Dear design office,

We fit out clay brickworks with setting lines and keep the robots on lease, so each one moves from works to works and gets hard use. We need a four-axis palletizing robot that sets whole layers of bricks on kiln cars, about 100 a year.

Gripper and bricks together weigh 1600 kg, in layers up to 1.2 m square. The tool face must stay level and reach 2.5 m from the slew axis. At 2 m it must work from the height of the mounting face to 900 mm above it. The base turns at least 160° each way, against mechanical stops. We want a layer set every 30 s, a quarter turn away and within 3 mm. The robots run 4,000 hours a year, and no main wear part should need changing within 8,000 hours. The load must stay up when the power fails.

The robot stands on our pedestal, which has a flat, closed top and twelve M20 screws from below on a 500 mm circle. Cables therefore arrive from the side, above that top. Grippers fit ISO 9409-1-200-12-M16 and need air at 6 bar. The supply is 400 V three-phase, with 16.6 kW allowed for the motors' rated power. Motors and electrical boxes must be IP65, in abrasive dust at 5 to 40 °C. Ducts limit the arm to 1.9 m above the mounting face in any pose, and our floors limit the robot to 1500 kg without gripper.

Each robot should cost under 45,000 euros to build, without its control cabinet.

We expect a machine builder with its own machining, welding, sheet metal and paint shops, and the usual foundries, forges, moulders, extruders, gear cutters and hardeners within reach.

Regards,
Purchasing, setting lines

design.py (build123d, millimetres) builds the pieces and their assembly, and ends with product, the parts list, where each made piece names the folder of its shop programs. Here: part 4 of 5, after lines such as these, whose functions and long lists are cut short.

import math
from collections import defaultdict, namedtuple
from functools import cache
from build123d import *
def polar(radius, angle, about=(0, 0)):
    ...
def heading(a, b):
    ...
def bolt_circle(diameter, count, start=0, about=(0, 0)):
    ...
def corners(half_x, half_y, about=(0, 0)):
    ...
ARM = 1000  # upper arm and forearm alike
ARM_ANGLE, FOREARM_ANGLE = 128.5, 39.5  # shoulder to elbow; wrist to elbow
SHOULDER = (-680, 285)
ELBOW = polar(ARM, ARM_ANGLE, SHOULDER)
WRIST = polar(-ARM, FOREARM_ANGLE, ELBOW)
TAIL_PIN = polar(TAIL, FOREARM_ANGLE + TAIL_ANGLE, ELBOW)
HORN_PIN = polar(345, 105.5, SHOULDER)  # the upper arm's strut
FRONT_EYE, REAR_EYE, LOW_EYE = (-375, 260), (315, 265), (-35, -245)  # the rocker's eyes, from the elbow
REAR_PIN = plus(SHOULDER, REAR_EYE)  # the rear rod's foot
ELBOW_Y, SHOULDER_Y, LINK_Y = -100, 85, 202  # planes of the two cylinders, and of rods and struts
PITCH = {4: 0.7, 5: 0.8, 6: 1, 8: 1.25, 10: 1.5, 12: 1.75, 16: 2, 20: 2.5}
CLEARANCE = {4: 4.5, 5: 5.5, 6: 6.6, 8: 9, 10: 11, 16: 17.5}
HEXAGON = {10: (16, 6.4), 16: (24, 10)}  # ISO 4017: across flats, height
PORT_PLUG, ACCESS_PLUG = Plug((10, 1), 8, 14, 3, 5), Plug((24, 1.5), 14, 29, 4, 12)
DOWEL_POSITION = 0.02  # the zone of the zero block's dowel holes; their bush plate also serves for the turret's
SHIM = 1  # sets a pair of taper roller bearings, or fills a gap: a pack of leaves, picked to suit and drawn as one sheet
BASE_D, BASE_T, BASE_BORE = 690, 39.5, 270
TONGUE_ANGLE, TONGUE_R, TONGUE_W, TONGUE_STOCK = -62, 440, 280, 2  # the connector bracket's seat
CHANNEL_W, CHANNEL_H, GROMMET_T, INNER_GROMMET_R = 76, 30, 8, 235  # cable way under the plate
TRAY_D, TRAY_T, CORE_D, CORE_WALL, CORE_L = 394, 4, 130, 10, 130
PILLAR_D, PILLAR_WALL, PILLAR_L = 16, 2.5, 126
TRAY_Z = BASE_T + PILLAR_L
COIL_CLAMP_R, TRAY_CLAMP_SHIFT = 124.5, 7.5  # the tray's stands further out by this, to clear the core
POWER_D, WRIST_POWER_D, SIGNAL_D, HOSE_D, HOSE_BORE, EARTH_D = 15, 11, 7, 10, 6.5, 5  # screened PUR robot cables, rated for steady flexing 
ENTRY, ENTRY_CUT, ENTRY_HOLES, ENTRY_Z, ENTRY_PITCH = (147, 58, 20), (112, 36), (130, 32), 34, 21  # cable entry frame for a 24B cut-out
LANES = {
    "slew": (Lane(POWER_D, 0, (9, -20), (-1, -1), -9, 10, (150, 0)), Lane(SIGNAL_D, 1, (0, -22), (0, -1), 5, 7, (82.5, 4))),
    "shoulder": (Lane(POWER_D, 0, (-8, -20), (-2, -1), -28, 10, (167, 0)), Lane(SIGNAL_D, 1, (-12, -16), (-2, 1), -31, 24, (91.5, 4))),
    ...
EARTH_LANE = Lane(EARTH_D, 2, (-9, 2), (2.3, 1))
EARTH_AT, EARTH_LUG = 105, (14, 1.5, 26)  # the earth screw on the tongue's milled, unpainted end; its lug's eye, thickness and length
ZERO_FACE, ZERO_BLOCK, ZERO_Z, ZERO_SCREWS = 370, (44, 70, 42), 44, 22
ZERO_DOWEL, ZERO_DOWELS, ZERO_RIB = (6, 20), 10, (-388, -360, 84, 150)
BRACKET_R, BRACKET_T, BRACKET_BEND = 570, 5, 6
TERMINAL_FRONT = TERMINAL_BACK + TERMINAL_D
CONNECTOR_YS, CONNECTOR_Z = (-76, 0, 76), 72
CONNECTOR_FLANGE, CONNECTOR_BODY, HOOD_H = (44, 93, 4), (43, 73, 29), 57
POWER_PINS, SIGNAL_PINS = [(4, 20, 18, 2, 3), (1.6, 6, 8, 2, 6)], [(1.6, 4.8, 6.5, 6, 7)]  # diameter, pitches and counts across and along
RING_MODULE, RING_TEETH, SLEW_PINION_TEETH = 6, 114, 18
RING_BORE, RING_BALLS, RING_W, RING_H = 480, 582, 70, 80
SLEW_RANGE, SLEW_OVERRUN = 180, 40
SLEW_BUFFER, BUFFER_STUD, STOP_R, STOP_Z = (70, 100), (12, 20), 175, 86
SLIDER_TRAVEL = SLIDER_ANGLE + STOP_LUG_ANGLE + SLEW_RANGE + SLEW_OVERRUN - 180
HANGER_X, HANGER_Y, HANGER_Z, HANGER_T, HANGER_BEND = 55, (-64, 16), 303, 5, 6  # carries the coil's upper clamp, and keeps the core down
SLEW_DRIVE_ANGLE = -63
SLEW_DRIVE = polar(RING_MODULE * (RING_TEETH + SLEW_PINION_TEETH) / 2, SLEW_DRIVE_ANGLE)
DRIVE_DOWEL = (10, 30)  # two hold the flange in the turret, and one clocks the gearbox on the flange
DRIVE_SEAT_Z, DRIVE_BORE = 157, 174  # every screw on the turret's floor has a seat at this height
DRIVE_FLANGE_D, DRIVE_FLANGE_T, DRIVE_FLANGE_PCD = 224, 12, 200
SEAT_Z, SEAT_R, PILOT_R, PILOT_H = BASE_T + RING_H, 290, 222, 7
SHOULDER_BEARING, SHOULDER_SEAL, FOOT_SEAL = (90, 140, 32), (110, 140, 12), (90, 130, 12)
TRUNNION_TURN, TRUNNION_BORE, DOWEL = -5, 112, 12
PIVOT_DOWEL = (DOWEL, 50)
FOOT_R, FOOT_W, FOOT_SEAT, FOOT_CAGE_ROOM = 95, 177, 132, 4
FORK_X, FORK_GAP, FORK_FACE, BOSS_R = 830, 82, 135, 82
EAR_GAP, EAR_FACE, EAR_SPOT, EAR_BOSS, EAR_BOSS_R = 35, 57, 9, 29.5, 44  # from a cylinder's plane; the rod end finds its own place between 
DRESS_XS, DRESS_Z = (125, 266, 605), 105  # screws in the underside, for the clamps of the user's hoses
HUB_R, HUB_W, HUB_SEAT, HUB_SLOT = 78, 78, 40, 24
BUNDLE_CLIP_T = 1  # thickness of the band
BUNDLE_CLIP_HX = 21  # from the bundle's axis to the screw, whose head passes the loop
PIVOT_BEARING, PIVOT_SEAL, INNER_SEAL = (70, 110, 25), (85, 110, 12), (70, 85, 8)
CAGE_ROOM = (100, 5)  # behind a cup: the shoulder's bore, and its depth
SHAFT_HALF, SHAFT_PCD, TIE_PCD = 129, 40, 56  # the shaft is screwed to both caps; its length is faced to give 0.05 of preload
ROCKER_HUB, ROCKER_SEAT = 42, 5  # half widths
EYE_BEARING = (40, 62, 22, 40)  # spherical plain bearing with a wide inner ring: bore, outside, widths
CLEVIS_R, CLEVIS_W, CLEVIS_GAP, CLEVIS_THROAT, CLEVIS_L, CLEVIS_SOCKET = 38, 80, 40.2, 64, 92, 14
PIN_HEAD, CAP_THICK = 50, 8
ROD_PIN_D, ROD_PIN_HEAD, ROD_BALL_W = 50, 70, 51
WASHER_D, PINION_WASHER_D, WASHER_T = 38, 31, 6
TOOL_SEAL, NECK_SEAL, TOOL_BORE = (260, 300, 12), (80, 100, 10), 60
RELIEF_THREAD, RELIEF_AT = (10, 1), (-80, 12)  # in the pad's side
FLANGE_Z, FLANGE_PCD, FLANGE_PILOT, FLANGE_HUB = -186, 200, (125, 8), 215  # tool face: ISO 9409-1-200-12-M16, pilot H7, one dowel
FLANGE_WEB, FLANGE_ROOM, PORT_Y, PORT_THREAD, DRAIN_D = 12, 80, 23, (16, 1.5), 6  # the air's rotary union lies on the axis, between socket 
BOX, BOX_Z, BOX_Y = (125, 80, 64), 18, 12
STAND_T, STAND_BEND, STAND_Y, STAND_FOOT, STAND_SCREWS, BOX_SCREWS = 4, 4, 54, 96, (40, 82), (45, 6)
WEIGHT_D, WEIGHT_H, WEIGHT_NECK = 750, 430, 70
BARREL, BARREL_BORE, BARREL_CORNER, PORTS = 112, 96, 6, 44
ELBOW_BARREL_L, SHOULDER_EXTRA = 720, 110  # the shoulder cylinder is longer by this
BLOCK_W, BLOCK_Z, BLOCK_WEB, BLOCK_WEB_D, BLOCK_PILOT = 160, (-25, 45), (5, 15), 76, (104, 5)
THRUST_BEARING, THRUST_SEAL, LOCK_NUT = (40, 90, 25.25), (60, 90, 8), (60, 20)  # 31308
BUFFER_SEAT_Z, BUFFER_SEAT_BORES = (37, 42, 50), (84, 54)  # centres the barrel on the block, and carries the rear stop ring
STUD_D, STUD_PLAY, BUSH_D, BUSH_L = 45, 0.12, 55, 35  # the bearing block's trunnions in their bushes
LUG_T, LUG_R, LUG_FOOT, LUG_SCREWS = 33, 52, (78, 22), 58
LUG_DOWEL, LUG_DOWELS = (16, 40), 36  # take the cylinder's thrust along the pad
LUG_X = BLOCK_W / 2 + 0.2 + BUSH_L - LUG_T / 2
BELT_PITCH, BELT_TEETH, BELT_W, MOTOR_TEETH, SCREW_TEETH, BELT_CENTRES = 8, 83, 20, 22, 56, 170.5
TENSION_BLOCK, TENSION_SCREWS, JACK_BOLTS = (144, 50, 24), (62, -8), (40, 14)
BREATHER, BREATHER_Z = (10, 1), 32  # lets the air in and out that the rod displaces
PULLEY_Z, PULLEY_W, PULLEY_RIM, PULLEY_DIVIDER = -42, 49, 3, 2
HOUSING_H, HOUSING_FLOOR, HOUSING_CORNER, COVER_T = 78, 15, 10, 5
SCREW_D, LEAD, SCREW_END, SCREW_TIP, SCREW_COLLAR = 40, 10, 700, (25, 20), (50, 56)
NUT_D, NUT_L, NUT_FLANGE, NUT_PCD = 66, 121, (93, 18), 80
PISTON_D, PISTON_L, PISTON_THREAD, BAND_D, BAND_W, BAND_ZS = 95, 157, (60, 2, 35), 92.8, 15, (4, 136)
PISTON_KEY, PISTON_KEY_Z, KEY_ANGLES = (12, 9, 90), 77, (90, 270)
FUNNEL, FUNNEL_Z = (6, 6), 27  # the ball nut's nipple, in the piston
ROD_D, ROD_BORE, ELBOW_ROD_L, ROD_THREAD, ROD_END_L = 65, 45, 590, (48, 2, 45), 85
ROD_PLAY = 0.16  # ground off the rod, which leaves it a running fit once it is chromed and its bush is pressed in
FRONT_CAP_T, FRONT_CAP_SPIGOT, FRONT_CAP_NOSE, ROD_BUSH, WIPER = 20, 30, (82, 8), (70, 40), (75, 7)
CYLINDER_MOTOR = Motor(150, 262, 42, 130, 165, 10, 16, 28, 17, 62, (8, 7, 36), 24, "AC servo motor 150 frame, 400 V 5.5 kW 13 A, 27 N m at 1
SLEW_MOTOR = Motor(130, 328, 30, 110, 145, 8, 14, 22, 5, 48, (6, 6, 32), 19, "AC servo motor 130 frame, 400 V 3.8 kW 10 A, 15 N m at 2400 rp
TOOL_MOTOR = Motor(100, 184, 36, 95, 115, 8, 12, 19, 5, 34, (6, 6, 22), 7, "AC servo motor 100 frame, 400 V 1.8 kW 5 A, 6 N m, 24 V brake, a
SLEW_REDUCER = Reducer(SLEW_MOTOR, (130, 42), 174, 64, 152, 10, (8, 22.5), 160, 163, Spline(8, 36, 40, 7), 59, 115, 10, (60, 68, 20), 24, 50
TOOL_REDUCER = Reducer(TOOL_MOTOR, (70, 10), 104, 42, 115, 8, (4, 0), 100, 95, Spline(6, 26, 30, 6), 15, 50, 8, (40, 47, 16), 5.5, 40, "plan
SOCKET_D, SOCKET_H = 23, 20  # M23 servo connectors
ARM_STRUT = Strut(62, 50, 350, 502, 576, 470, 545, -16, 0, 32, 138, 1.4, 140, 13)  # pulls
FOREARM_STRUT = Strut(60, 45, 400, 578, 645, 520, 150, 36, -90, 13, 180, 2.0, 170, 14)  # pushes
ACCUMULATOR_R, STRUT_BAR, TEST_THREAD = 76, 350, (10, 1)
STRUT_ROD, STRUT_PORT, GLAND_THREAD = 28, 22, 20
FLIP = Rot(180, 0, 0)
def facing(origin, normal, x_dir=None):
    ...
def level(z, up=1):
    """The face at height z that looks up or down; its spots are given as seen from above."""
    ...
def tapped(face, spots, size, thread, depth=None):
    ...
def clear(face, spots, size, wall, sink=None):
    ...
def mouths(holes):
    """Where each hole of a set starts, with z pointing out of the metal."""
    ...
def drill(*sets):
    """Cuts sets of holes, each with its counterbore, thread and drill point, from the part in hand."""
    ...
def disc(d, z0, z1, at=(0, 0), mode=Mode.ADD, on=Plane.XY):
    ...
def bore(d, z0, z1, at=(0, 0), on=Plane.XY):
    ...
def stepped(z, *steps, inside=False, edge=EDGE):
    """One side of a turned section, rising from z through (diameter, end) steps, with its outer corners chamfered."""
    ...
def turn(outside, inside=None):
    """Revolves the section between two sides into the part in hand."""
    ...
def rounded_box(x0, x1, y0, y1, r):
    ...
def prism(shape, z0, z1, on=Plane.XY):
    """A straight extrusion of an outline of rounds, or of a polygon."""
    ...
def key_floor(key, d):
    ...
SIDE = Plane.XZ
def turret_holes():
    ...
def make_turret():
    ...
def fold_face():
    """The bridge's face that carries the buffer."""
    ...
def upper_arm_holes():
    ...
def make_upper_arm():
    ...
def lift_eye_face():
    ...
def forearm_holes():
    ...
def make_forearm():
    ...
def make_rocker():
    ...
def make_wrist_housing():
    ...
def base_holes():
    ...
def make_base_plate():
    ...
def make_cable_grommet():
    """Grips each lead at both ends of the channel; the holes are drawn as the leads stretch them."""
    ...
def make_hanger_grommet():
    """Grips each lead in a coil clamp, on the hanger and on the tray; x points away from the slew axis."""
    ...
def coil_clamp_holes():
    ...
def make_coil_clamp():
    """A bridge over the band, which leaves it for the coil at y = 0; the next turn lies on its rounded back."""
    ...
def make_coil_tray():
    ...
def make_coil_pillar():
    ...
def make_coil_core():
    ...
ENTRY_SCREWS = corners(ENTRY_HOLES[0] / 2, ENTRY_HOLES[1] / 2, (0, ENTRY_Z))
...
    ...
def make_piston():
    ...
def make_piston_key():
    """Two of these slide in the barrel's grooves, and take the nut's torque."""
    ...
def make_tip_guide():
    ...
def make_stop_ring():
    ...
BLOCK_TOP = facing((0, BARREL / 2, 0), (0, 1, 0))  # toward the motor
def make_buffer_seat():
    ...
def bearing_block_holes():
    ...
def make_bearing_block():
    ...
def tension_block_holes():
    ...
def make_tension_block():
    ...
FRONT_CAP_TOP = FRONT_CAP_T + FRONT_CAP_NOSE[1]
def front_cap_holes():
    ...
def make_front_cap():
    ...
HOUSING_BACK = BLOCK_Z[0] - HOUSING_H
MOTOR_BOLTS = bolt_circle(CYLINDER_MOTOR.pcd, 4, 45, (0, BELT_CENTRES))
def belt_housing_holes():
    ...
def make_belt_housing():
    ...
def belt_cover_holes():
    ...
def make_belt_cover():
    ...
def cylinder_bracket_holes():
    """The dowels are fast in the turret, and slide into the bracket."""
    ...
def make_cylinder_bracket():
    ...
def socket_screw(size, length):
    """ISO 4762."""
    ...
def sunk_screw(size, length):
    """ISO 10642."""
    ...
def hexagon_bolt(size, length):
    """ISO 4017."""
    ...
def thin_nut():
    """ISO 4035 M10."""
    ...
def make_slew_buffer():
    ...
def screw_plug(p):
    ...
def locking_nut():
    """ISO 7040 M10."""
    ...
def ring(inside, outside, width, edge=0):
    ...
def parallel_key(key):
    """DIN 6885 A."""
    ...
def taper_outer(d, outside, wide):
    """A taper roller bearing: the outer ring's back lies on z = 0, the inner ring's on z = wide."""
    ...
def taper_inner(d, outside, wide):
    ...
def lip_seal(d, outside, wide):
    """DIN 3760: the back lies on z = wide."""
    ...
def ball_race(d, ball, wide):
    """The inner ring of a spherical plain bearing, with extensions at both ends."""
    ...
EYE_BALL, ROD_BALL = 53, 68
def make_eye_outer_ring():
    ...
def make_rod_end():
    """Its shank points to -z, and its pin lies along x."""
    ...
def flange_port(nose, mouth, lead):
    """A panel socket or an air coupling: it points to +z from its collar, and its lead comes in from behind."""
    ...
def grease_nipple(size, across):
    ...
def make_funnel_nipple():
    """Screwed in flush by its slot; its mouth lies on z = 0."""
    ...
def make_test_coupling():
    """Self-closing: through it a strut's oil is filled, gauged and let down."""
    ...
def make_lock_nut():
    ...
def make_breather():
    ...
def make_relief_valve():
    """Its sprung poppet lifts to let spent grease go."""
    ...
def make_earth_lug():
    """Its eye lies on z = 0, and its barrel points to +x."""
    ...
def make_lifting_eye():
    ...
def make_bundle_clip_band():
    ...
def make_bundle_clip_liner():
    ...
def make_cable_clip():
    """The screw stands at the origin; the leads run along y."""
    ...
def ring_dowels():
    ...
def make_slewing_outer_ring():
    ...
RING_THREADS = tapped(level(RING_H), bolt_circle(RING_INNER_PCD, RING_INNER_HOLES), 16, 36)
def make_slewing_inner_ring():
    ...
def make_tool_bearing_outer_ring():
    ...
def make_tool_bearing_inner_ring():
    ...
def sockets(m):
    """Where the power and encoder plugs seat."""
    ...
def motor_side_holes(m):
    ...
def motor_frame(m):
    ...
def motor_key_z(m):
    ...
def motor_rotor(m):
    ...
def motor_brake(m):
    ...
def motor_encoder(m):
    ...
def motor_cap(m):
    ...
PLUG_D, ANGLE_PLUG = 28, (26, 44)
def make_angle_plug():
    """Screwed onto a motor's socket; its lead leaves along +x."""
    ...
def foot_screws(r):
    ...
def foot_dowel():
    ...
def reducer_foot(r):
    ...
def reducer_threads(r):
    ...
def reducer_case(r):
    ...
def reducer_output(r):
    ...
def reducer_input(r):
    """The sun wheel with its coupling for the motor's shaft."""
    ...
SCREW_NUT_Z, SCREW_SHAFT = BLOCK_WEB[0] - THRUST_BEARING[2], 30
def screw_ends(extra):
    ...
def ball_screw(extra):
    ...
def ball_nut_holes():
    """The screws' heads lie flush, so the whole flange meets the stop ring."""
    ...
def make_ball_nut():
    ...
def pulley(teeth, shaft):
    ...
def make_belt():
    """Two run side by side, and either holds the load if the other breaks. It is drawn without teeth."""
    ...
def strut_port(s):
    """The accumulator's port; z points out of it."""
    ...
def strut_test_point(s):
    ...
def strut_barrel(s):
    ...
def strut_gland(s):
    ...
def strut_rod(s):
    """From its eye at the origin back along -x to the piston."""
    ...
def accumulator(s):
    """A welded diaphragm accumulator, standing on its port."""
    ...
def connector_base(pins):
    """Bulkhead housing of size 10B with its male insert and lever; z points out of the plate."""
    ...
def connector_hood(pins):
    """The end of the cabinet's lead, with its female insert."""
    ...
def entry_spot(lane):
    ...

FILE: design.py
def make_entry_frame():
    """A split frame whose rubber inserts seal and grip each sheath; it is drawn where it sits on the bracket."""
    with BuildPart() as frame:
        add(prism(rounded_box(-ENTRY[0] / 2, ENTRY[0] / 2, ENTRY_Z - ENTRY[1] / 2, ENTRY_Z + ENTRY[1] / 2, 4), BRACKET_R - ENTRY[2], BRACKET_R, Plane.YZ))
        for d, spot in [*((lane.d, entry_spot(lane)) for lane in (*sum(LANES.values(), ()), EARTH_LANE)), *((CLEARANCE[5], p) for p in ENTRY_SCREWS)]:
            bore(d, BRACKET_R - ENTRY[2], BRACKET_R, spot, Plane.YZ)
    return frame.part


BOX_THREADS = tapped(level(0, -1), [(i * BOX_SCREWS[0], BOX_SCREWS[1] - BOX_Y) for i in (1, -1)], 5, 11)


def make_signal_box():
    with BuildPart() as box:
        add(prism(rounded_box(-BOX[0] / 2, BOX[0] / 2, -BOX[1] / 2, BOX[1] / 2, 6), 0, BOX[2]))
        fillet(box.faces().sort_by(Axis.Z)[-1].edges(), 3)
        add(prism(corners(BOX[0], BOX[1]), BOX[2] - 16, BOX[2] - 15) - prism(rounded_box(1 - BOX[0] / 2, BOX[0] / 2 - 1, 1 - BOX[1] / 2, BOX[1] / 2 - 1, 5), 0, BOX[2]), mode=Mode.SUBTRACT)
        disc(16, BOX[2], BOX[2] + 10, (0, 0))
        for y in (-18, 18):
            disc(16, BOX[0] / 2, BOX[0] / 2 + 14, (y, 24), on=Plane.YZ)
        drill(BOX_THREADS)
    return box.part


def make_test_weight():
    """Hangs from z = 0."""
    with BuildPart() as weight:
        turn(stepped(-WEIGHT_NECK - WEIGHT_H, (WEIGHT_D, -WEIGHT_NECK), (150, -14), (TOOL_SEAL[0], 0), (FLANGE_PILOT[0] - 0.1, 5), edge=2))
        with BuildSketch(SIDE):
            Polygon((-228, -WEIGHT_NECK), (228, -WEIGHT_NECK), (126, -14), (-126, -14), align=None)
        rib = extrude(amount=7, both=True)
        add(Rot(0, 0, 90) * rib)
        bore(TOOL_BORE, -40, 5)
        for spot in bolt_circle(FLANGE_PCD, 12, 15):
            bore(CLEARANCE[16], -14, 0, spot)
    return weight.part


# ---- Parts list
shapes, pieces = {}, {}
IVORY, BLACK, BRIGHT = "#f1f0e4 paint", "#1b1c26 paint", "bright steel"
IRON, C45, ALLOY, S355, S235, DC01 = "ductile iron", "steel C45", "alloy steel 42CrMo4", "structural steel S355", "mild steel S235", "steel DC01"


def made(name, shape, material, finish, **more):
    shapes[name], pieces[name] = shape, {"folder": name.lower().replace(" ", "_"), "material": material, "finish": finish, **more}


def bought(name, shape, title, finish, material="steel", kg=None, **more):
    grams = 1000 * kg if kg else shape.volume * {"rubber": 1.3, "PTFE": 3.2, "aluminium": 2.7}.get(material, 7.85) / 1000
    shapes[name], pieces[name] = shape, {"bought": title, "material": material, "finish": finish, "grams": round(grams, 1), **more}


def standard(name, title, build, finish):
    if name not in shapes:
        shapes[name], pieces[name] = build(), {"bought": title, "finish": finish}
    return name


def thread(male, d, pitch, start, end, on=Pos()):
    return {"male": male, "d": d, "pitch": pitch, "from": list((on * Pos(0, 0, start)).position), "to": list((on * Pos(0, 0, end)).position)}


def threads_of(*sets):
    return [thread(False, h.tap, PITCH[h.tap], 0, -h.thread, mouth) for h in sets for mouth in mouths(h)]


def close_dowels(h):
    return {"features": [{"at": list((mouth * Pos(0, 0, -h.depth / 2)).position), "d": h.d, "size": "H7", "position": DOWEL_POSITION} for mouth in mouths(h)]}


def list_made_pieces():
    made("Base plate", make_base_plate(), S355, BLACK)
    made("Cable grommet", make_cable_grommet(), "rubber NBR", "black rubber")
    made("Hanger grommet", make_hanger_grommet(), "rubber NBR", "black rubber")
    made("Connector bracket", make_connector_bracket(), S235, IVORY)
    made("Terminal box", make_terminal_box(), "aluminium 6061-T6", IVORY)
    made("Stop slider", make_stop_slider(), S355, "blackened steel")
    made("Fold buffer", make_fold_buffer(), "rubber NBR", "black rubber")
    made("Cable hanger", make_cable_hanger(), S235, "zinc steel")
    made("Coil tray", make_coil_tray(), S235, "zinc steel")
    made("Coil pillar", make_coil_pillar(), S235, "zinc steel")
    made("Coil core", make_coil_core(), "acetal (POM)", "black plastic")
    made("Coil clamp", make_coil_clamp(), "aluminium 6061-T6", "aluminium")
    made("Zero block", make_zero_block(), C45, "blackened steel")
    made("Turret", make_turret(), IRON, IVORY)
    made("Drive flange", make_drive_flange(), C45, "blackened steel")
    made("Slew pinion", make_slew_pinion(), "case-hardening steel 16MnCr5", "grey steel")
    made("Shoulder trunnion", make_shoulder_trunnion(), ALLOY, IVORY)
    made("Shoulder cap", make_shoulder_cap(), C45, IVORY)
    made("Trunnion shim", make_trunnion_shim(), DC01, BRIGHT)
    made("Upper arm", make_upper_arm(), IRON, IVORY)
    made("Forearm", make_forearm(), IRON, IVORY)
    made("Rocker", make_rocker(), IRON, IVORY)
    made("Wrist housing", make_wrist_housing(), IRON, IVORY)
    made("Pivot shaft", make_pivot_shaft(), ALLOY, BRIGHT)
    made("Wrist cap", make_wrist_cap(), C45, "blackened steel")
    made("Stub cap", make_stub_cap(), ALLOY, "blackened steel")
    made("Rocker cap", make_rocker_cap(), ALLOY, "blackened steel")
    made("Rocker plate", make_rocker_plate(), C45, "blackened steel")
    made("Cap shim", make_cap_shim(), DC01, BRIGHT)
    made("Journal shim", make_journal_shim(), DC01, BRIGHT)
    made("Link pin", make_link_pin(), ALLOY, "blackened steel")
    made("Rod pin", make_rod_pin(), ALLOY, "blackened steel")
    made("Pin cap", make_pin_cap(), C45, "zinc steel")
    made("Rod pin cap", make_rod_pin_cap(), C45, "zinc steel")
    made("End washer", make_end_washer(), C45, "blackened steel")
    made("Pinion washer", make_pinion_washer(), C45, "blackened steel")
    made("Fork", make_fork(), S355, IVORY)
    made("Rod tube", make_rod_tube(), S355, IVORY)
    made("Tool flange", make_tool_flange(), C45, "blackened steel")
    made("Tool wheel", make_tool_wheel(), ALLOY, "grey steel")
    made("Tool pinion", make_tool_pinion(), "case-hardening steel 16MnCr5", "grey steel")
    made("Box stand", make_box_stand(), S235, IVORY)
    made("Elbow barrel", make_elbow_barrel(), "aluminium 6063-T6", "aluminium")
    made("Shoulder barrel", make_shoulder_barrel(), "aluminium 6063-T6", "aluminium")
    for name, shape, long in (("Elbow rod", make_elbow_rod(), ELBOW_ROD_L), ("Shoulder rod", make_shoulder_rod(), ELBOW_ROD_L + SHOULDER_EXTRA)):
        made(name, shape, C45, "chrome", threads=[thread(True, *PISTON_THREAD[:2], 0, PISTON_THREAD[2] - 5), thread(False, *ROD_THREAD[:2], long, long - ROD_THREAD[2] - 4)])
    made("Piston", make_piston(), C45, BRIGHT, threads=[thread(False, *PISTON_THREAD[:2], PISTON_L, PISTON_L - PISTON_THREAD[2])])
    made("Piston key", make_piston_key(), "acetal (POM)", "white plastic")
    made("Stop tube", make_stop_tube(), C45, BRIGHT)
    made("Buffer seat", make_buffer_seat(), C45, BRIGHT)
    made("Tension block", make_tension_block(), C45, "blackened steel")
    made("Tip guide", make_tip_guide(), "acetal (POM)", "white plastic")
    made("Stop ring", make_stop_ring(), "rubber NBR", "black rubber")
    made("Bearing block", make_bearing_block(), C45, "zinc steel")
    made("Front cap", make_front_cap(), C45, "blackened steel")
    made("Belt housing", make_belt_housing(), "aluminium 6061-T6", IVORY)
    made("Belt cover", make_belt_cover(), "aluminium 5052-H32", IVORY)
    made("Cylinder bracket", make_cylinder_bracket(), C45, "blackened steel")

def list_bought_pieces():
    title = f"slewing ring, four-point ball bearing with external gear, module {RING_MODULE}, {RING_TEETH} teeth, hardened and ground, preloaded, sealed, two grease ways"
    bought("Slewing outer ring", make_slewing_outer_ring(), title, "blackened steel")
    bought("Slewing inner ring", make_slewing_inner_ring(), title, "grey steel", threads=threads_of(RING_THREADS))
    title = "bolted crossed roller bearing 160 x 295 x 35, plain holes, static 173 kN"
    bought("Tool bearing outer ring", make_tool_bearing_outer_ring(), title, "ground steel")
    bought("Tool bearing inner ring", make_tool_bearing_inner_ring(), title, "ground steel")
    for name, number, size in (("Shoulder", 32018, SHOULDER_BEARING), ("Pivot", 32014, PIVOT_BEARING), ("Thrust", 31308, THRUST_BEARING)):
        title = "taper roller bearing {}, {} x {} x {}".format(number, *size)
        bought(f"{name} bearing cup", taper_outer(*size), title, "ground steel")
        bought(f"{name} bearing cone", taper_inner(*size), title, "ground steel")
    for name, size in (("Shoulder seal", SHOULDER_SEAL), ("Foot seal", FOOT_SEAL), ("Pivot seal", PIVOT_SEAL), ("Inner seal", INNER_SEAL), ("Thrust seal", THRUST_SEAL), ("Flange seal", TOOL_SEAL), ("Neck seal", NECK_SEAL)):
        bought(name, lip_seal(*size), "rotary shaft seal {} x {} x {}, NBR".format(*size), "black rubber", "rubber")
    bought("Rod wiper", lip_seal(ROD_D - ROD_PLAY, *WIPER), "rod wiper 65 x 75 x 7, metal cased, NBR", "black rubber", "rubber")
    title = "spherical plain bearing with wide inner ring, 40 x 62 x 40, PTFE-lined, sealed"
    bought("Eye bearing ring", make_eye_outer_ring(), title, "ground steel")
    bought("Eye bearing ball", ball_race(EYE_BEARING[0], EYE_BALL, EYE_BEARING[3]), title, "ground steel")
    title = "rod end 50 with PTFE-lined spherical plain bearing, male M48 x 2, static 290 kN"
    bought("Rod end", make_rod_end(), title, "blackened steel", threads=[thread(True, *ROD_THREAD[:2], -ROD_END_L, -ROD_END_L - ROD_THREAD[2])])
    bought("Rod end ball", ball_race(ROD_PIN_D, ROD_BALL, ROD_BALL_W), title, "ground steel")
    bought("Trunnion bush", ring(STUD_D, BUSH_D, BUSH_L, 0.5), "bronze bush 45 x 55 x 35 with graphite plugs", "bronze", "bronze")
    bought("Rod bush", ring(ROD_D, *ROD_BUSH, 0.5), "wrapped composite bush 65 x 70 x 40", "bronze")
    bought("Guide band", ring(BAND_D, BARREL_BORE - 0.2, BAND_W - 0.2), "piston guide strip 15 x 1.5, PTFE with bronze, cut to length", "#b9a27a plastic", "PTFE", flexible=True)
    bought("Funnel nipple", make_funnel_nipple(), "flush lubricator, funnel type, slotted, taper thread M6 x 1", "zinc steel", threads=[thread(True, FUNNEL[0], PITCH[FUNNEL[0]], 0, -FUNNEL[1])])
    for name, p in (("Port plug", PORT_PLUG), ("Access plug", ACCESS_PLUG)):
        bought(name, screw_plug(p), "screw plug DIN908 M{}x{}, steel, hexagon socket {}".format(*p.thread, p.key), "zinc steel", threads=[thread(True, *p.thread, 0, -p.long)])
    title = "stop buffer {} x {}, polyurethane rubber of 92 Shore A on a steel plate with an M{} stud, 0.9 kJ at 50 kN".format(*SLEW_BUFFER, BUFFER_STUD[0])
    bought("Slew buffer", make_slew_buffer(), title, "black rubber", "rubber", 0.6, threads=[thread(True, BUFFER_STUD[0], PITCH[BUFFER_STUD[0]], 0, -BUFFER_STUD[1])])
    for name, r in (("Slew", SLEW_REDUCER), ("Tool", TOOL_REDUCER)):
        bought(f"{name} needle bearing", ring(*r.needles, 0.5), "drawn cup needle bearing HK{0}{2}, {0} x {1} x {2}".format(*r.needles), "ground steel")
    bought("Breather", make_breather(), "sintered bronze breather M10 x 1", "bronze", "bronze", threads=[thread(True, *BREATHER, 0, -6.5)])
    bought("Relief valve", make_relief_valve(), "grease relief valve M10 x 1, opens at 0.2 bar", "zinc steel", threads=[thread(True, *RELIEF_THREAD, 0, -7)])
    bought("Lock nut", make_lock_nut(), "precision lock nut M40 x 1.5, slotted for a pin wrench", "blackened steel", threads=[thread(False, THRUST_BEARING[0], 1.5, 0, LOCK_NUT[1])])
    for name, extra in (("Elbow", 0), ("Shoulder", SHOULDER_EXTRA)):
        title = f"high-load ball screw and nut 40 x 10, 7.5 turns of balls, thread {SCREW_END + extra - SCREW_COLLAR[1]} long, ends machined, dynamic 160 kN"
        ends = [thread(True, SCREW_D, LEAD, SCREW_COLLAR[1], SCREW_END + extra), thread(True, THRUST_BEARING[0], 1.5, PULLEY_Z, SCREW_NUT_Z + 2), *threads_of(*screw_ends(extra))]
        bought(f"{name} ball screw", ball_screw(extra), title, BRIGHT, threads=ends)
        bought(f"{name} ball nut", make_ball_nut(), title, "grey steel", threads=[thread(False, SCREW_D, LEAD, -NUT_FLANGE[1], NUT_L)])
    bought("Motor pulley", pulley(MOTOR_TEETH, CYLINDER_MOTOR.shaft), f"timing pulley 8M, {MOTOR_TEETH} teeth, for two belts of {BELT_W}, three flanges, bore 28, keyway", "grey steel")
    bought("Screw pulley", pulley(SCREW_TEETH, SCREW_SHAFT), f"timing pulley 8M, {SCREW_TEETH} teeth, for two belts of {BELT_W}, bore {SCREW_SHAFT}, keyway", "grey steel")
    bought("Timing belt", make_belt(), f"timing belt 8M with carbon cords, one of a matched pair, {BELT_W} wide, endless, {BELT_PITCH * BELT_TEETH} long", "black rubber", "rubber", flexible=True)
    for name, m in (("Cylinder", CYLINDER_MOTOR), ("Slew", SLEW_MOTOR), ("Tool", TOOL_MOTOR)):
        side = threads_of(motor_side_holes(m)) if m is CYLINDER_MOTOR else []
        bought(f"{name} motor", motor_frame(m), m.name, BLACK, kg=0.66 * m.kg, threads=[*(thread(True, SOCKET_D, 1, 0, SOCKET_H - 8, at) for at in sockets(m)), *side])
        bought(f"{name} motor rotor", motor_rotor(m), m.name, BRIGHT, kg=0.2 * m.kg, **({"threads": threads_of(tapped(level(-m.reach, -1), [(0, 0)], 8, 18))} if m is CYLINDER_MOTOR else {}))
        bought(f"{name} motor brake", motor_brake(m), m.name, "grey steel", kg=0.11 * m.kg)
        bought(f"{name} motor encoder", motor_encoder(m), m.name, "aluminium", kg=0.12)
        bought(f"{name} motor cap", motor_cap(m), m.name, BLACK, kg=0.02 * m.kg)
    for name, r in (("Slew", SLEW_REDUCER), ("Tool", TOOL_REDUCER)):
        bought(f"{name} reducer foot", reducer_foot(r), r.name, "aluminium", kg=0.4 * r.kg)
        bought(f"{name} reducer case", reducer_case(r), r.name, BLACK, kg=0.38 * r.kg, threads=threads_of(reducer_threads(r)))
        bought(f"{name} reducer output", reducer_output(r), r.name, BRIGHT, kg=0.18 * r.kg, threads=threads_of(tapped(level(-r.reach, -1), [(0, 0)], r.end, 22)))
        bought(f"{name} reducer input", reducer_input(r), r.name, BRIGHT, kg=0.04 * r.kg)
    bought("Angle plug", make_angle_plug(), "keyed circular servo angle plug, M23 x 1, 30 A", "black plastic", "aluminium", threads=[thread(False, SOCKET_D, 1, 0, SOCKET_H - 7)])
    for name, s in (("Arm", ARM_STRUT), ("Forearm", FOREARM_STRUT)):
        title = f"hydraulic cylinder {s.bore}/{STRUT_ROD} x {s.stroke}, single-acting, fork and ball eye for 40 mm pins, {STRUT_BAR} bar"
        port = [thread(False, STRUT_PORT, 1.5, 0, -14, strut_port(s)), thread(False, *TEST_THREAD, 0, -10, strut_test_point(s))]
        male, female = (thread(kind, s.tube, 1.5, s.gland, s.gland + GLAND_THREAD, Rot(0, 90, 0)) for kind in (True, False))
        bought(f"{name} strut barrel", strut_barrel(s), title, IVORY, kg=0.64 * s.kg, threads=[male, *(port if s.port < s.gland else ())])
        bought(f"{name} strut gland", strut_gland(s), title, BLACK, kg=0.1 * s.kg, threads=[female, *(port if s.port > s.gland else ())])
        bought(f"{name} strut rod", strut_rod(s), title, "#3a3a44 steel", kg=0.24 * s.kg)
        bought(f"{name} strut ball", ball_race(EYE_BEARING[0], EYE_BALL, EYE_BEARING[3]), title, "ground steel")
        bought(f"{name} accumulator", accumulator(s), f"hydraulic diaphragm accumulator {s.litres} l, {STRUT_BAR} bar, with burst disc, nitrogen at {s.charge} bar, M22 x 1.5", BLACK, kg=3.5 * s.litres, threads=[thread(True, STRUT_PORT, 1.5, 0, -12)])
    bought("Test coupling", make_test_coupling(), "hydraulic test coupling M16 x 2 with cap, 630 bar, stud M10 x 1", "zinc steel", threads=[thread(True, *TEST_THREAD, 0, -8)])
    for name, pins, poles in (("Connector", POWER_PINS, "6 poles of 690 V 40 A, 12 of 10 A and earth, coded"), ("Signal connector", SIGNAL_PINS, "42 poles of 50 V 10 A")):
        title = f"heavy-duty connector 10B, IP65, {poles}: bulkhead housing with gasket and male insert (pins), hood with finger-safe female insert (sockets)"
        bought(f"{name} base", connector_base(pins), title, "#a9abb8 paint", "aluminium", 0.3)
        bought(f"{name} hood", connector_hood(pins), title, "#6f7180 paint", "aluminium", 0.35)
    bought("Entry frame", make_entry_frame(), "cable entry frame, size 24, with gasket and ten strain relief grommets, IP65", "black plastic", "PA6", 0.16)
    bought("Earth lug", make_earth_lug(), "tubular cable lug 6 mm2 for M8, tinned", "nickel", "copper")
    bought("Signal box", make_signal_box(), "terminal box 125 x 80 x 64 with glands, IP65, 24 V", "#d9dade paint", "aluminium", 0.6, threads=threads_of(BOX_THREADS))
    port = [thread(True, *PORT_THREAD, 0, -FLANGE_WEB)]
    bought("Tool socket", flange_port(15, 12, SIGNAL_D), "keyed M12 panel socket, 8 poles, 30 V 2 A, M16 x 1.5", "nickel", "brass", 0.03, threads=port)
    bought("Air coupling", flange_port(17, 10, HOSE_D), "self-closing bulkhead coupling with rotary union for 10 mm hose, 10 bar, M16 x 1.5", "nickel", "brass", 0.04, threads=port)
    bought("Air inlet", flange_port(17, 10, HOSE_D), "bulkhead push-in fitting for 10 mm hose, 10 bar, M16 x 1.5", "nickel", "brass", 0.04, threads=port)
    bought("Lifting eye", make_lifting_eye(), "pad eye 12 mm for two M10 screws", IVORY)
    bought("Cable clip", make_cable_clip(), "P-clip 24 mm, band 15 wide, steel, M6", "zinc steel")
    title = "P-clip with long legs for a bundle of 22, band 15 wide, rubber-lined steel, M6 at 21"
    bought("Bundle clip", make_bundle_clip_band(), title, "zinc steel", "zinc steel", 0.0137)
    bought("Bundle clip liner", make_bundle_clip_liner(), title, "black rubber", "rubber", 0.003, flexible=True)
    bought("Trunnion nipple", grease_nipple(12, 14), "grease nipple M12, DIN 71412 A, straight", "zinc steel", "zinc steel", 0.011, threads=[thread(True, 12, PITCH[12], -5.5, 0)])
    bought("Grease nipple", grease_nipple(6, 7), "grease nipple M6, DIN 71412 A, straight", "zinc steel", "zinc steel", 0.0031, threads=[thread(True, 6, 1, -5.5, 0)])
    bought("Test weight", make_test_weight(), "steel test weight 1600 kg", BLACK, kg=1600, prop=True)


# ---- Fitting: each function places its pieces and writes the steps that bring them there
places, bodies, plugs = defaultdict(list), defaultdict(list), defaultdict(list)
order, joins, joints, loops, couples, drives, stops, followers = [], [], [], [], [], [], [], []
ACROSS, UPRIGHT = [0, 1, 0], [0, 0, 1]
RAISED = Pos(0, 0, WEIGHT_H + WEIGHT_NECK - FLANGE_Z - WRIST[1])


def spot(frame, x=0, y=0, z=0):
    return [round(v, 3) for v in (RAISED * frame * Pos(x, y, z)).position]


def way(frame, x=0, y=0, z=1):
    return [round(v, 6) for v in (frame * Pos(x, y, z)).position - frame.position]


def link(point, angle=0, y=0):
    """The frame of a link in the arm's plane: x along it, z toward the near side."""
    return Pos(point[0], y, point[1]) * Rot(90, 0, 0) * Rot(0, 0, angle)


def place(piece, body, at):
    places[piece].append(RAISED * at)
    copy = f"{piece}-{len(places[piece])}"
    bodies[body].append(copy)
    return copy


def put(steps, copies, toward=None, travel=0, **more):
    steps.append({"put": copies, **({"from": toward, "travel": travel} if toward else {}), **more})
    return copies[0]


def fit(steps, piece, body, at, travel=0, side=1, joined=None, how="press"):
    """One piece, which comes in along its own z."""
    copy = put(steps, [place(piece, body, at)], way(at, z=side) if travel else None, travel)
    joins.extend([[copy, joined, how]] if joined else [])
    return copy


def group(name, into):
    into.append({"group": name, "steps": []})
    return into[-1]["steps"]


def screws(steps, holes, length, body, frame=Pos(), lift=0, travel=0, **path):
    """Cap screws in a set of clearance holes, or lift above a set of tapped ones. They are of class 12.9, and go in with threadlocker."""
    size = holes.tap or next(s for s, d in CLEARANCE.items() if d == holes.d)
    name = standard(f"Screw M{size}x{length}", f"ISO4762 M{size}x{length}", lambda: socket_screw(size, length), "blackened steel")
    seats = [frame * mouth * Pos(0, 0, lift - (holes.sink[1] if holes.sink else 0)) for mouth in mouths(holes)]
    put(steps, [place(name, body, at) for at in seats], None if path else way(seats[0]), travel or length + 2, **path)


def fit_dowels(steps, size, holes, body, into, frame=Pos(), proud=None):
    """Pressed into a set of holes; unless proud says how far, each stands out by half."""
    d, long = size
    name = standard("Dowel" if size == PIVOT_DOWEL else f"Dowel {d}x{long}", f"ISO2338 {d}x{long}", lambda: turned((stepped(0, size, edge=d / 10), None)), "blackened steel")
    for mouth in mouths(holes):
        fit(steps, name, body, frame * mouth * Pos(0, 0, (long / 2 if proud is None else proud) - long), long + 5, joined=into)


def screw_in(steps, piece, holes, body, frame=Pos(), travel=12):
    """A nipple or plug in each of a set of tapped holes."""
    for mouth in mouths(holes):
        fit(steps, piece, body, frame * mouth, travel)


def fit_bolts(steps, size, length, body, seats, path):
    name = standard(f"Bolt M{size}x{length}", f"ISO4017 M{size}x{length}", lambda: hexagon_bolt(size, length), "blackened steel")
    for at in seats:
        put(steps, [place(name, body, at)], path=path(at))


def end_cap(steps, piece, body, at):
    """A cap or washer on a shaft's end, with its countersunk screw, which goes in with threadlocker."""
    size, length, thick = (8, 20, WASHER_T) if piece.endswith("washer") else (10, 25, CAP_THICK)
    fit(steps, piece, body, at, 12)
    fit(steps, standard(f"Sunk screw M{size}x{length}", f"ISO10642 M{size}x{length}", lambda: sunk_screw(size, length), "zinc steel"), body, at * Pos(0, 0, thick), length + 2)


def fit_key(steps, key, d, body, shaft, z, name=None):
    name = name or "Key {}x{}x{}".format(*key)
    if name not in shapes:
        bought(name, parallel_key(key), "parallel key DIN6885 A {} x {} x {}, steel C45".format(*key), BRIGHT)
    put(steps, [place(name, body, shaft * Pos(key_floor(key, d), 0, z) * Rot(0, 90, 0))], way(shaft, 1, 0, 0), 12)


def hinge(name, on, moves, at, axis=ACROSS, **more):
    joints.append({"name": name, "type": "hinge", "on": on, "moves": moves, "at": at, "axis": axis, **more})


def fit_taper(steps, size, housing, body, shaft_body, at):
    """A taper roller bearing whose cup's back lies at the frame given."""
    cup, cone = place(f"{size} bearing cup", body, at), place(f"{size} bearing cone", shaft_body, at)
    put(steps, [cup, cone], way(at), 60)
    joins.append([cup, housing, "press"])


def fit_purging_seal(steps, piece, housing, body, face):
    """Its lip points outward: it shuts dirt out, and lifts to let air and spent grease go as the bearing behind it is greased."""
    fit(steps, piece, body, face * FLIP, 20, -1, housing)


def fit_eye_bearing(steps, housing, body, pin_body, at):
    ring, ball = place("Eye bearing ring", body, at), place("Eye bearing ball", pin_body, at)
    put(steps, [ring, ball], way(at), 45)
    joins.append([ring, housing, "press"])


def fit_pin(steps, body, centre, half=CLEVIS_W / 2, kind=("Link pin", "Pin cap"), approach=()):
    """A pin from the far side, and its cap on the near side."""
    put(steps, [place(kind[0], body, centre * Pos(0, 0, -half))], path=[[0, 2 * half + 2, 0], *approach])
    end_cap(steps, kind[1], body, centre * Pos(0, 0, half))


def build_motor(steps, size, m, name, body, at):
    """A servo motor with its key, as a group; returns its frame and its rotor."""
    own = group(f"{name} motor", steps)
    frame, rotor = place(f"{size} motor", body, at), place(f"{size} motor rotor", f"{name} rotor", at)
    put(own, [frame, rotor, *(place(f"{size} motor {part}", body, at) for part in ("brake", "encoder", "cap"))])
    fit_key(own, m.key, m.shaft, f"{name} rotor", at, motor_key_z(m))
    put(steps, [f"@{name} motor"], way(at), m.reach + 20)
    screws(steps, clear(level(m.flange), bolt_circle(m.pcd, 4, 45), m.screw, m.flange), 50 if m is CYLINDER_MOTOR else 30, body, at)
    for k, socket in enumerate(sockets(m)):
        fit(steps, "Angle plug", body, at * socket, 20)
        outlet = at * socket * Pos(ANGLE_PLUG[1], 0, ANGLE_PLUG[0]) * Rot(0, 90, 0)
        plugs[name].append([(body, spot(outlet, z=z)) for z in (30, 0)])
    hinge(f"{name} rotor", body, f"{name} rotor", spot(at), way(at))
    return [frame, rotor]


def fit_needles(steps, size, p, body, housing, at, travel):
    """A pinion's outboard bearing, packed with grease; the frame is its reducer's."""
    fit(steps, f"{size} needle bearing", body, at * Pos(0, 0, -p.reducer.shoulder - p.wide - p.reducer.needles[2] - 1), travel, joined=housing)


def fit_gear_drive(steps, size, p, name, body, at, pinion_turn, motor_turn):
    """Reducer, pinion and motor of the slew or the tool axis."""
    r = p.reducer
    own, turning, motor = group(f"{name} reducer", steps), at * Rot(0, 0, pinion_turn), at * Pos(0, 0, r.height) * Rot(0, 0, motor_turn)
    output, sun = place(f"{size} reducer output", f"{name} pinion", turning), place(f"{size} reducer input", f"{name} rotor", at * Rot(0, 0, motor_turn))
    foot = put(own, [place(f"{size} reducer foot", body, at), place(f"{size} reducer case", body, at), output, sun])
    if r is SLEW_REDUCER:
        fit_dowels(own, DRIVE_DOWEL, foot_dowel(), body, foot, at)
    teeth, hub = turning * Pos(0, 0, -r.shoulder - p.wide), r.needles[2]
    gear = fit(own, f"{size} pinion", f"{name} pinion", teeth, p.wide + hub, -1, output)
    end_cap(own, p.cap, f"{name} pinion", teeth * Pos(0, 0, p.cap_size[1] - hub) * FLIP)
    put(steps, [f"@{name} reducer"], UPRIGHT, r.reach + 30)
    screws(steps, foot_screws(r), 90 if r is SLEW_REDUCER else 55, body, at)
    hinge(f"{name} pinion", body, f"{name} pinion", spot(at), UPRIGHT)
    by = build_motor(steps, size, r.motor, name, body, motor)
    couples.append({"follows": f"{name} rotor", "drive": f"{name} pinion", "ratio": r.ratio, "between": [sun, output], "unit": True})
    return gear, by


def meshing(angle, wheel, pinion):
    """How far a pinion at that angle round a wheel is turned from that direction, to be in mesh."""
    return 180 + 180 / pinion + angle * wheel / pinion


def fit_base():
    plate, frame, holes = fit(order, "Base plate", "base", Pos()), Rot(0, 0, TONGUE_ANGLE), base_holes()
    for r in (TONGUE_R, INNER_GROMMET_R):
        grommet = put(order, [place("Cable grommet", "base", frame * Plane.YZ.offset(r - GROMMET_T).location)], [0, 0, -1], CHANNEL_H + 5)
        joins.append([grommet, plate, "glue"])
    fit(order, "Earth lug", "base", mouths(holes["earth"])[0], 20)
    screws(order, holes["earth"], 16, "base", lift=EARTH_LUG[1])
    panel, box, outward = group("connector panel", order), terminal_box_holes(), way(frame, 1, 0, 0)
    fit(panel, "Terminal box", "base", frame)
    screw_in(panel, "Air inlet", box["air"], "base", frame, 25)
    for y in CONNECTOR_YS:  # the two power connectors are coded apart
        at, name = frame * facing((TERMINAL_FRONT, y, CONNECTOR_Z), (1, 0, 0)).location, "Connector" if y else "Signal connector"
        put(panel, [place(f"{name} base", "base", at), place(f"{name} hood", "base", at)], outward, 30)
    screws(panel, box["connectors"], 12, "base", frame, lift=CONNECTOR_FLANGE[2], travel=115)
    put(panel, [place("Connector bracket", "base", frame)], way(frame, -1, 0, 0), 20)
    screws(panel, box["back"], 16, "base", frame, lift=BRACKET_T)
    put(panel, [place("Entry frame", "base", frame)], way(frame, -1, 0, 0), 20)
    screws(panel, bracket_holes()["entry"], 25, "base", frame, lift=ENTRY[2])
    put(order, ["@connector panel"], outward, 100)
    for side in (1, -1):
        screws(order, holes[f"bracket {side}"], 20, "base", lift=BRACKET_T)
    at, own = Pos(0, 0, BASE_T) * Rot(0, 0, TONGUE_ANGLE + 180), group("stop slider", order)
    slider = fit(own, "Stop slider", "stop slider", at)
    for stud in slider_holes().values():
        screw_in(own, "Slew buffer", stud, "stop slider", at, 25)
    put(order, ["@stop slider"], UPRIGHT, 20)  # into its greased groove
    hinge("stop slider", "base", "stop slider", spot(Pos(0, 0, BASE_T)), UPRIGHT, range=[-SLIDER_TRAVEL, SLIDER_TRAVEL])
    stops.extend({"joint": "stop slider", "at": end * SLIDER_TRAVEL, "between": [slider, plate]} for end in (1, -1))
    at, own = Pos(0, 0, BASE_T), group("slewing ring", order)
    outer = put(own, [place("Slewing outer ring", "base", at), place("Slewing inner ring", "turret", at)])
    fit_dowels(own, PIVOT_DOWEL, ring_dowels(), "base", outer, at)
    put(order, ["@slewing ring"], UPRIGHT, 150)
    screws(order, holes["ring"], 100, "base", lift=RING_W)


def fit_coil_clamp(steps, body, at):
    name = f"{body} clamp"
    own = group(name, steps)
    clamp = fit(own, "Coil clamp", body, at)
    fit(own, "Hanger grommet", body, at * SIDE.offset(-GROMMET_T).location, 20, joined=clamp, how="glue")
    put(steps, [f"@{name}"], UPRIGHT, 30)
    screws(steps, coil_clamp_holes()["screws"], 12, body, at)


def fit_slew_coil():
    """All of it goes in through the turret's open top, beside the deck; the tray goes in aslant."""
    holes, at = turret_holes(), Pos(0, 0, TRAY_Z)
    beside_deck = lambda lift, across: [[0, 0, lift], [0, across, 0], [0, 0, 300]]
    put(order, [place("Coil pillar", "base", mouth) for mouth in mouths(base_holes()["tray"])], path=beside_deck(150, 100))
    own = group("coil tray", order)
    tray = fit(own, "Coil tray", "base", at)
    fit_coil_clamp(own, "base", at * Pos(COIL_CLAMP_R + TRAY_CLAMP_SHIFT, 0, TRAY_T))
    put(order, ["@coil tray"], [0, *polar(1, 38)], 600, turn={"at": spot(at, y=-TRAY_D / 2), "axis": [1, 0, 0], "angle": 38})
    screws(order, base_holes()["tray"], 140, "base", lift=PILLAR_L + TRAY_T, path=beside_deck(150, 100))
    core = put(order, [place("Coil core", "base", at * Pos(0, 0, TRAY_T))], path=beside_deck(40, 100))
    joins.append([core, tray, "rests"])
    put(order, [place("Coil pillar", "turret", mouth) for mouth in mouths(holes["fence"])], UPRIGHT, 400)
    screws(order, holes["fence"], 140, "turret", lift=PILLAR_L)
    own = group("cable hanger", order)  # once the band has been coiled on the tray
    fit(own, "Cable hanger", "turret", Pos())
    fit_coil_clamp(own, "turret", Pos(COIL_CLAMP_R, 0, HANGER_Z + HANGER_T) * Rot(0, 0, 180))
    fit_bundle_clip(own, hanger_holes()["clip"], "turret", Pos(), 8)
    put(order, ["@cable hanger"], path=beside_deck(-2, 163))
    screws(order, holes["hanger"], 30, "turret")

def fit_turret():
    holes, own = turret_holes(), group("turret", order)
    turret = fit(own, "Turret", "turret", Pos())
    for name in ("shoulder dowels", "elbow dowels"):  # pressed in before the turret stands on its bearing
        fit_dowels(own, LUG_DOWEL, holes[name], "turret", turret)
    put(order, ["@turret"], UPRIGHT, 200)
    followers.extend({"joint": "stop slider", "between": [buffer, turret], "pushed": True} for buffer in ("Slew buffer-1", "Slew buffer-2"))
    screws(order, holes["ring"], 70, "turret")
    block = Pos(-ZERO_FACE, 0, ZERO_Z)
    fit_dowels(order, ZERO_DOWEL, holes["zero dowels"], "turret", turret)
    put(order, [place("Zero block", "turret", block)], [-1, 0, 0], 30)
    screws(order, zero_block_holes()["screws"], 55, "turret", block)
    for piece, name in (("Grease nipple", "nipple"), ("Grease nipple", "raceway"), ("Port plug", "drain"), ("Access plug", "access")):
        screw_in(order, piece, holes[name], "turret", travel=20)
    fit_slew_coil()
    clip = mouths(holes["near clip"])[0] * Rot(0, 0, 180)
    fit(order, "Cable clip", "turret", clip, 20)
    screws(order, holes["near clip"], 12, "turret", lift=2)
    fit_eye_bearing(order, turret, "turret", "arm strut", link(HORN_PIN, 0, -LINK_Y))
    fit_eye_bearing(order, turret, "turret", "rear rod", link(REAR_PIN, 0, LINK_Y) * FLIP)
    flange = Pos(*SLEW_DRIVE, DRIVE_SEAT_Z) * Rot(0, 0, SLEW_DRIVE_ANGLE)
    own, at = group("drive flange", order), flange * Pos(0, 0, DRIVE_FLANGE_T)
    cage = fit(own, "Drive flange", "turret", flange)
    fit_needles(own, "Slew", SLEW_PINION, "turret", cage, at, 130)
    # the mesh has been set with flange and gearbox tried in, and flange and turret reamed together; the flange takes its dowels on the bench
    fit_dowels(own, DRIVE_DOWEL, drive_flange_holes()["turret dowels"], "turret", cage, flange, proud=0)
    put(order, ["@drive flange"], UPRIGHT, 130)
    screws(order, drive_flange_holes()["turret"], 35, "turret", flange)
    hinge("slew", "base", "turret", spot(Pos(0, 0, SEAT_Z)), UPRIGHT, range=[-SLEW_RANGE, SLEW_RANGE])
    gear, by = fit_gear_drive(order, "Slew", SLEW_PINION, "slew", "turret", at, meshing(SLEW_DRIVE_ANGLE, RING_TEETH, SLEW_PINION_TEETH), 270)
    couples.append({"follows": "slew pinion", "drive": "slew", "ratio": RING_TEETH / SLEW_PINION_TEETH, "between": [gear, "Slewing outer ring-1"]})
    drives.append({"joint": "slew", "by": by, "rated": 4270, "peak": 9000, "speed": 45, "brake": True})  # 15 N m x 317 x 0.9 at 2375 rpm; the driver holds the peak to what the gearbox bears


def fit_bundle_clip(steps, holes, body, frame, length=12):
    """In an arm, clip and screw go in through the window across from their pad."""
    at = frame * mouths(holes)[0] * Pos(-BUNDLE_CLIP_HX, 0)
    put(steps, [place("Bundle clip", body, at), place("Bundle clip liner", body, at)], way(at), 130)
    screws(steps, holes, length, body, frame, 2 * BUNDLE_CLIP_T + 0.2, 130)


def fit_upper_arm():
    frame, own = link(SHOULDER, ARM_ANGLE), group("upper arm", order)
    arm = fit(own, "Upper arm", "upper arm", frame)
    for side in (frame, frame * FLIP):
        fit(own, "Foot seal", "upper arm", side * Pos(0, 0, FOOT_SEAT - FOOT_CAGE_ROOM) * FLIP, 70, -1, arm)
        fit_taper(own, "Shoulder", arm, "upper arm", "turret", side * Pos(0, 0, FOOT_SEAT))
        fit_purging_seal(own, "Shoulder seal", arm, "upper arm", side * Pos(0, 0, FOOT_W))
    fit(own, "Fold buffer", "upper arm", frame * fold_face().location, 20, joined=arm, how="glue")
    fit_bundle_clip(own, upper_arm_holes()["clip"], "upper arm", frame)
    for x in DRESS_XS:
        screws(own, upper_arm_holes()[f"dress {x}"], 10, "upper arm", frame)
    put(order, ["@upper arm"], way(frame, 1, 0, 0), 500)
    for piece, holes, side, travel in (("Shoulder trunnion", trunnion_holes(), Pos(), 10 - TRUNNION_TIP), ("Shoulder cap", shoulder_cap_holes(), FLIP, 10 - TRUNNION_SHOULDER)):
        at = link(SHOULDER, TRUNNION_TURN) * side * Pos(0, 0, TRUNNION_SEAT)
        fit(order, "Trunnion shim", "turret", at * Pos(0, 0, -SHIM), 20)
        flange = fit(order, piece, "turret", at, travel)
        if "shaft" in holes:  # these set the preload; the shims fill the gaps to the cheeks
            screws(order, holes["shaft"], 35, "turret", at)
        screws(order, holes["screws"], 40, "turret", at)
        fit_dowels(order, PIVOT_DOWEL, holes["dowels"], "turret", flange, at, -1)  # once the cheek has been drilled and reamed through the bolted flange
        screw_in(order, "Trunnion nipple", holes["puller"], "turret", at, 20)
    hinge("shoulder", "turret", "upper arm", spot(frame))


def cylinder_frame(trunnion, pin, y):
    along = polar(1, heading(trunnion, pin))
    return Plane((trunnion[0], y, trunnion[1]), (0, -1, 0), (along[0], 0, along[1])).location


def fit_cylinder(size, trunnion, pin, y, extra, port_z, pad_angle, arm, stroke):
    """Builds an electric cylinder on the bench, and screws its brackets to the turret."""
    name, frame, long = size.lower(), cylinder_frame(trunnion, pin, y), math.dist(trunnion, pin)
    barrel, rod, screw, rotor = (f"{name} {part}" for part in ("barrel", "rod", "screw", "rotor"))
    at, own = lambda z: frame * Pos(0, 0, z), group(f"{name} cylinder", order)
    front, rod_l = BLOCK_Z[1] + ELBOW_BARREL_L + extra, ELBOW_ROD_L + extra
    nut_z = long - ROD_END_L - rod_l - PISTON_L + PISTON_THREAD[2]
    # the screw with its nut, piston, tip guide and rod
    spindle = group(f"{name} spindle", own)
    shaft, nut = place(f"{size} ball screw", screw, frame), place(f"{size} ball nut", rod, at(nut_z))
    put(spindle, [shaft, nut])
    fit(spindle, "Piston", rod, at(nut_z), long)
    screws(spindle, ball_nut_holes(), 30, rod, at(nut_z))
    fit(spindle, "Funnel nipple", rod, at(nut_z) * mouths(piston_holes()["nipple"])[0] * Pos(0, 0, -0.5), 12)
    for angle in KEY_ANGLES:
        fit_key(spindle, PISTON_KEY, PISTON_D, rod, at(nut_z) * Rot(0, 0, angle), PISTON_KEY_Z, "Piston key")
    for z in BAND_ZS:
        put(spindle, [place("Guide band", rod, at(nut_z + z + 0.1))], in_place="wound")
    fit(spindle, "Tip guide", screw, at(SCREW_END + extra), 30)
    end_cap(spindle, "End washer", screw, at(SCREW_END + extra + SCREW_TIP[1]))
    if extra:
        fit(spindle, "Stop tube", rod, at(nut_z + PISTON_L), 450)
    fit(spindle, f"{size} rod", rod, at(nut_z + PISTON_L - PISTON_THREAD[2]), 450)
    # the bearing block takes the screw
    block = fit(own, "Bearing block", barrel, frame)
    fit_taper(own, "Thrust", block, barrel, screw, at(BLOCK_WEB[1]))
    seat_ring = fit(own, "Buffer seat", barrel, frame, 20, joined=block)
    fit(own, "Stop ring", barrel, at(BUFFER_SEAT_Z[2]), 20, joined=seat_ring, how="glue")
    put(own, [f"@{name} spindle"], way(frame), 170)
    fit_taper(own, "Thrust", block, barrel, screw, at(BLOCK_WEB[0]) * FLIP)
    fit(own, "Thrust seal", barrel, at(BLOCK_Z[0] - BLOCK_PILOT[1] + THRUST_SEAL[2]) * FLIP, 80, joined=block)
    fit(own, "Lock nut", screw, at(SCREW_NUT_Z) * FLIP, 80)  # sets the bearings, and is locked by its own radial screws
    # barrel, belt housing and front cap
    fit(own, f"{size} barrel", barrel, at(BLOCK_Z[1]), long)
    for piece, hole in (("Port plug", "port"), ("Breather", "breather")):
        screw_in(own, piece, barrel_holes(0, port_z)[hole], barrel, at(BLOCK_Z[1]))
    screw_in(own, "Grease nipple", bearing_block_holes()["nipple"], barrel, frame)
    fit(own, "Belt housing", barrel, frame, 80, -1)
    screws(own, belt_housing_holes()["barrel"], 100, barrel, frame)
    nose = group(f"{name} front cap", own)
    cap = fit(nose, "Front cap", barrel, at(front))
    fit(nose, "Rod bush", barrel, at(front + FRONT_CAP_TOP - WIPER[1] - ROD_BUSH[1]), 55, joined=cap)
    fit(nose, "Rod wiper", barrel, at(front + FRONT_CAP_TOP - WIPER[1]), 12, joined=cap)
    fit(nose, "Stop ring", barrel, at(front - FRONT_CAP_SPIGOT) * FLIP, 20, joined=cap, how="glue")
    put(own, [f"@{name} front cap"], way(frame), 360)
    screws(own, front_cap_holes()["barrel"], 35, barrel, at(front))
    # the rod end's shoulder is faced until its eye stands square; between key and pin, neither thread of the rod can then undo
    put(own, [place("Rod end", rod, at(long)), place("Rod end ball", rod, link(pin, 0, y))], way(frame), 55)
    # motor and belts: the motor's nuts are drawn tight last, once the jack bolts have slid it out to tension the belts
    motor, top = frame * Pos(0, BELT_CENTRES, BLOCK_Z[0]), frame * BLOCK_TOP.location
    fit(own, "Tension block", barrel, top, 20)
    screws(own, tension_block_holes()["block"], 30, barrel, top)
    jacks, reach = [top * mouth for mouth in mouths(tension_block_holes()["jacks"])], BELT_CENTRES - (CYLINDER_MOTOR.frame + BARREL) / 2 - TENSION_BLOCK[2]
    for jack in jacks:
        fit(own, standard("Thin nut M10", "ISO4035 M10", thin_nut, "zinc steel"), barrel, jack, 20)
    fit_bolts(own, 10, 25, barrel, [jack * Pos(0, 0, reach - HEXAGON[10][1]) for jack in jacks], lambda at: [way(at, z=30)])
    by = build_motor(own, "Cylinder", CYLINDER_MOTOR, name, barrel, motor)
    side = motor_side_holes(CYLINDER_MOTOR)
    fit(own, "Cable clip", barrel, motor * mouths(side)[0], 20)
    for spots, lift in ((side.spots[:1], 2), (side.spots[1:], 0)):
        screws(own, side._replace(spots=spots), 12, barrel, motor, lift)
    washer, locking = standard("Washer M10", "ISO7089 M10", lambda: ring(10.5, 20, 2), "zinc steel"), standard("Nut M10", "ISO7040 M10", locking_nut, "zinc steel")
    for piece, under in ((washer, 0), (locking, 2)):
        put(own, [place(piece, barrel, frame * Pos(*p, BLOCK_Z[0] - HOUSING_FLOOR - under) * FLIP) for p in MOTOR_BOLTS], way(frame, z=-1), 70)
    fit_key(own, CYLINDER_MOTOR.key, SCREW_SHAFT, screw, frame, BLOCK_Z[0] + motor_key_z(CYLINDER_MOTOR))
    stage = group(f"{name} belt stage", own)
    small = fit(stage, "Motor pulley", rotor, frame * Pos(0, BELT_CENTRES, PULLEY_Z))
    large = fit(stage, "Screw pulley", screw, at(PULLEY_Z), 60)
    belts = [put(stage, [place("Timing belt", barrel, at(PULLEY_Z - PULLEY_W / 2 + side * (BELT_W + PULLEY_DIVIDER + 0.5) / 2))], in_place="wound") for side in (1, -1)]
    put(own, [f"@{name} belt stage"], way(frame, z=-1), 70)
    for body, offset in ((screw, 0), (rotor, BELT_CENTRES)):
        end_cap(own, "End washer", body, frame * Pos(0, offset, PULLEY_Z - PULLEY_W) * FLIP)
    fit(own, "Belt cover", barrel, at(HOUSING_BACK - COVER_T), 20, -1)
    screws(own, belt_housing_holes()["cover"], 16, barrel, frame, lift=COVER_T)
    screw_in(own, "Port plug", belt_cover_holes()["lock"], barrel, at(HOUSING_BACK - COVER_T))
    # brackets on the trunnions, and the whole onto the turret
    lugs = [link(trunnion, pad_angle - 90, y + side * LUG_X) for side in (1, -1)]
    for k, lug in enumerate(lugs):
        bushed = group(f"{name} bracket {k + 1}", own)
        bracket = fit(bushed, "Cylinder bracket", "turret", lug)
        fit(bushed, "Trunnion bush", "turret", lug * Pos(0, 0, -LUG_T / 2 - k * (BUSH_L - LUG_T)), 40, joined=bracket)
        put(own, [f"@{name} bracket {k + 1}"], [0, 1 - 2 * k, 0], 45)
    put(order, [f"@{name} cylinder"], way(lugs[0], 0, 1, 0), 450)
    for lug in lugs:
        screws(order, cylinder_bracket_holes()["pad"], 45, "turret", lug, travel=110)
    hinge(f"{name} trunnion", "turret", barrel, spot(frame))
    joints.append({"name": f"{name} stroke", "type": "slide", "on": barrel, "moves": rod, "at": spot(at(front)), "axis": way(frame), **stroke})
    hinge(screw, barrel, screw, spot(frame), way(frame))
    loops.append({"between": [rod, arm], "at": spot(at(long)), "axis": ACROSS})
    couples.append({"follows": screw, "drive": f"{name} stroke", "ratio": -360 / LEAD, "between": [shaft, nut], "unit": True})
    couples.append({"follows": rotor, "drive": screw, "between": [small, large], "belt": belts[0]})
    # 27 and 81 N m x 56 / 22 x 2 pi / lead x 0.9, at 1910 rpm. Weight and payload ask up to 81 kN at the shoulder and 76 at the elbow;
    # the struts leave 38 at most to the screws, loaded or empty (45 for a moment at 0 or 45 C), and a cubic mean of 22, which gives these over 20,000 hours.
    drives.append({"joint": f"{name} stroke", "by": by, "rated": 38900, "peak": 116000, "speed": 125, "brake": True})


def pin_rod(arm, pin, y):
    fit_pin(order, arm, link(pin, 0, y), EAR_FACE, ("Rod pin", "Rod pin cap"))


def fit_hub(steps, housing, body, shaft_body, centre, half, seat_z):
    """Two pivot bearings and their seals."""
    for side in (centre, centre * FLIP):
        fit_taper(steps, "Pivot", housing, body, shaft_body, side * Pos(0, 0, seat_z))
        fit_purging_seal(steps, "Pivot seal", housing, body, side * Pos(0, 0, half))


def fit_caps(body, near, cap):
    """The shaft, and a cap on each end: the one given on the frame's side, and a stub cap on the other. The shims fill the gaps to the cheeks."""
    fit(order, "Pivot shaft", body, near, 2 * SHAFT_HALF + 20)
    for piece, side in (("Stub cap", near * FLIP), (cap, near)):
        fit(order, "Cap shim", body, side * Pos(0, 0, FORK_FACE), 20)
        fit(order, piece, body, side * Pos(0, 0, CAP_FACE), 80)
        screws(order, cap_screws(), 30, body, side * Pos(0, 0, CAP_FACE))
    screws(order, stub_cap_holes()["shaft"], 45, body, near * FLIP * Pos(0, 0, CAP_FACE), travel=115)


def fit_forearm():
    frame, own = link(ELBOW, FOREARM_ANGLE), group("forearm", order)
    arm = fit(own, "Forearm", "forearm", frame)
    for x, carrier in ((0, "upper arm"), (-ARM, "wrist")):
        for side in (Pos(x, 0, 0), Pos(x, 0, 0) * FLIP):  # these shut the bearings off from the cables' way
            fit(own, "Inner seal", "forearm", frame * side * Pos(0, 0, HUB_SEAT - CAGE_ROOM[1]) * FLIP, 60, -1, arm)
        fit_hub(own, arm, "forearm", carrier, frame * Pos(x, 0, 0), HUB_W, HUB_SEAT)
    fit(own, "Lifting eye", "forearm", frame * lift_eye_face().location, 20)
    screws(own, forearm_holes()["lifting eye"], 30, "forearm", frame, lift=8)
    fit_bundle_clip(own, forearm_holes()["clip"], "forearm", frame)
    far = link(ELBOW, ARM_ANGLE) * FLIP
    put(order, ["@forearm"], way(far, 1, 0, 0), 300)
    pin_rod("forearm", TAIL_PIN, ELBOW_Y)
    fit_caps("upper arm", far, "Rocker cap")
    hinge("elbow", "upper arm", "forearm", spot(frame))
    frame, own = link(ELBOW, 0, LINK_Y), group("rocker", order)
    rocker = fit(own, "Rocker", "rocker", frame)
    fit_hub(own, rocker, "rocker", "upper arm", frame, ROCKER_HUB, ROCKER_SEAT)
    for eye, body in ((FRONT_EYE, "front rod"), (REAR_EYE, "rear rod"), (LOW_EYE, "forearm strut")):
        fit_eye_bearing(own, rocker, "rocker", body, frame * Pos(*eye))
    put(order, ["@rocker"], ACROSS, 100)
    plate = far * Pos(0, 0, CAP_FACE + JOURNAL_SHOULDER + JOURNAL_L)
    fit(order, "Journal shim", "upper arm", plate * Pos(0, 0, -SHIM), 25)
    fit(order, "Rocker plate", "upper arm", plate, 25)
    screws(order, rocker_plate_holes()["shaft"], 130, "upper arm", plate)
    screw_in(order, "Grease nipple", rocker_plate_holes()["nipple"], "upper arm", plate)
    hinge("rocker", "upper arm", "rocker", spot(frame))
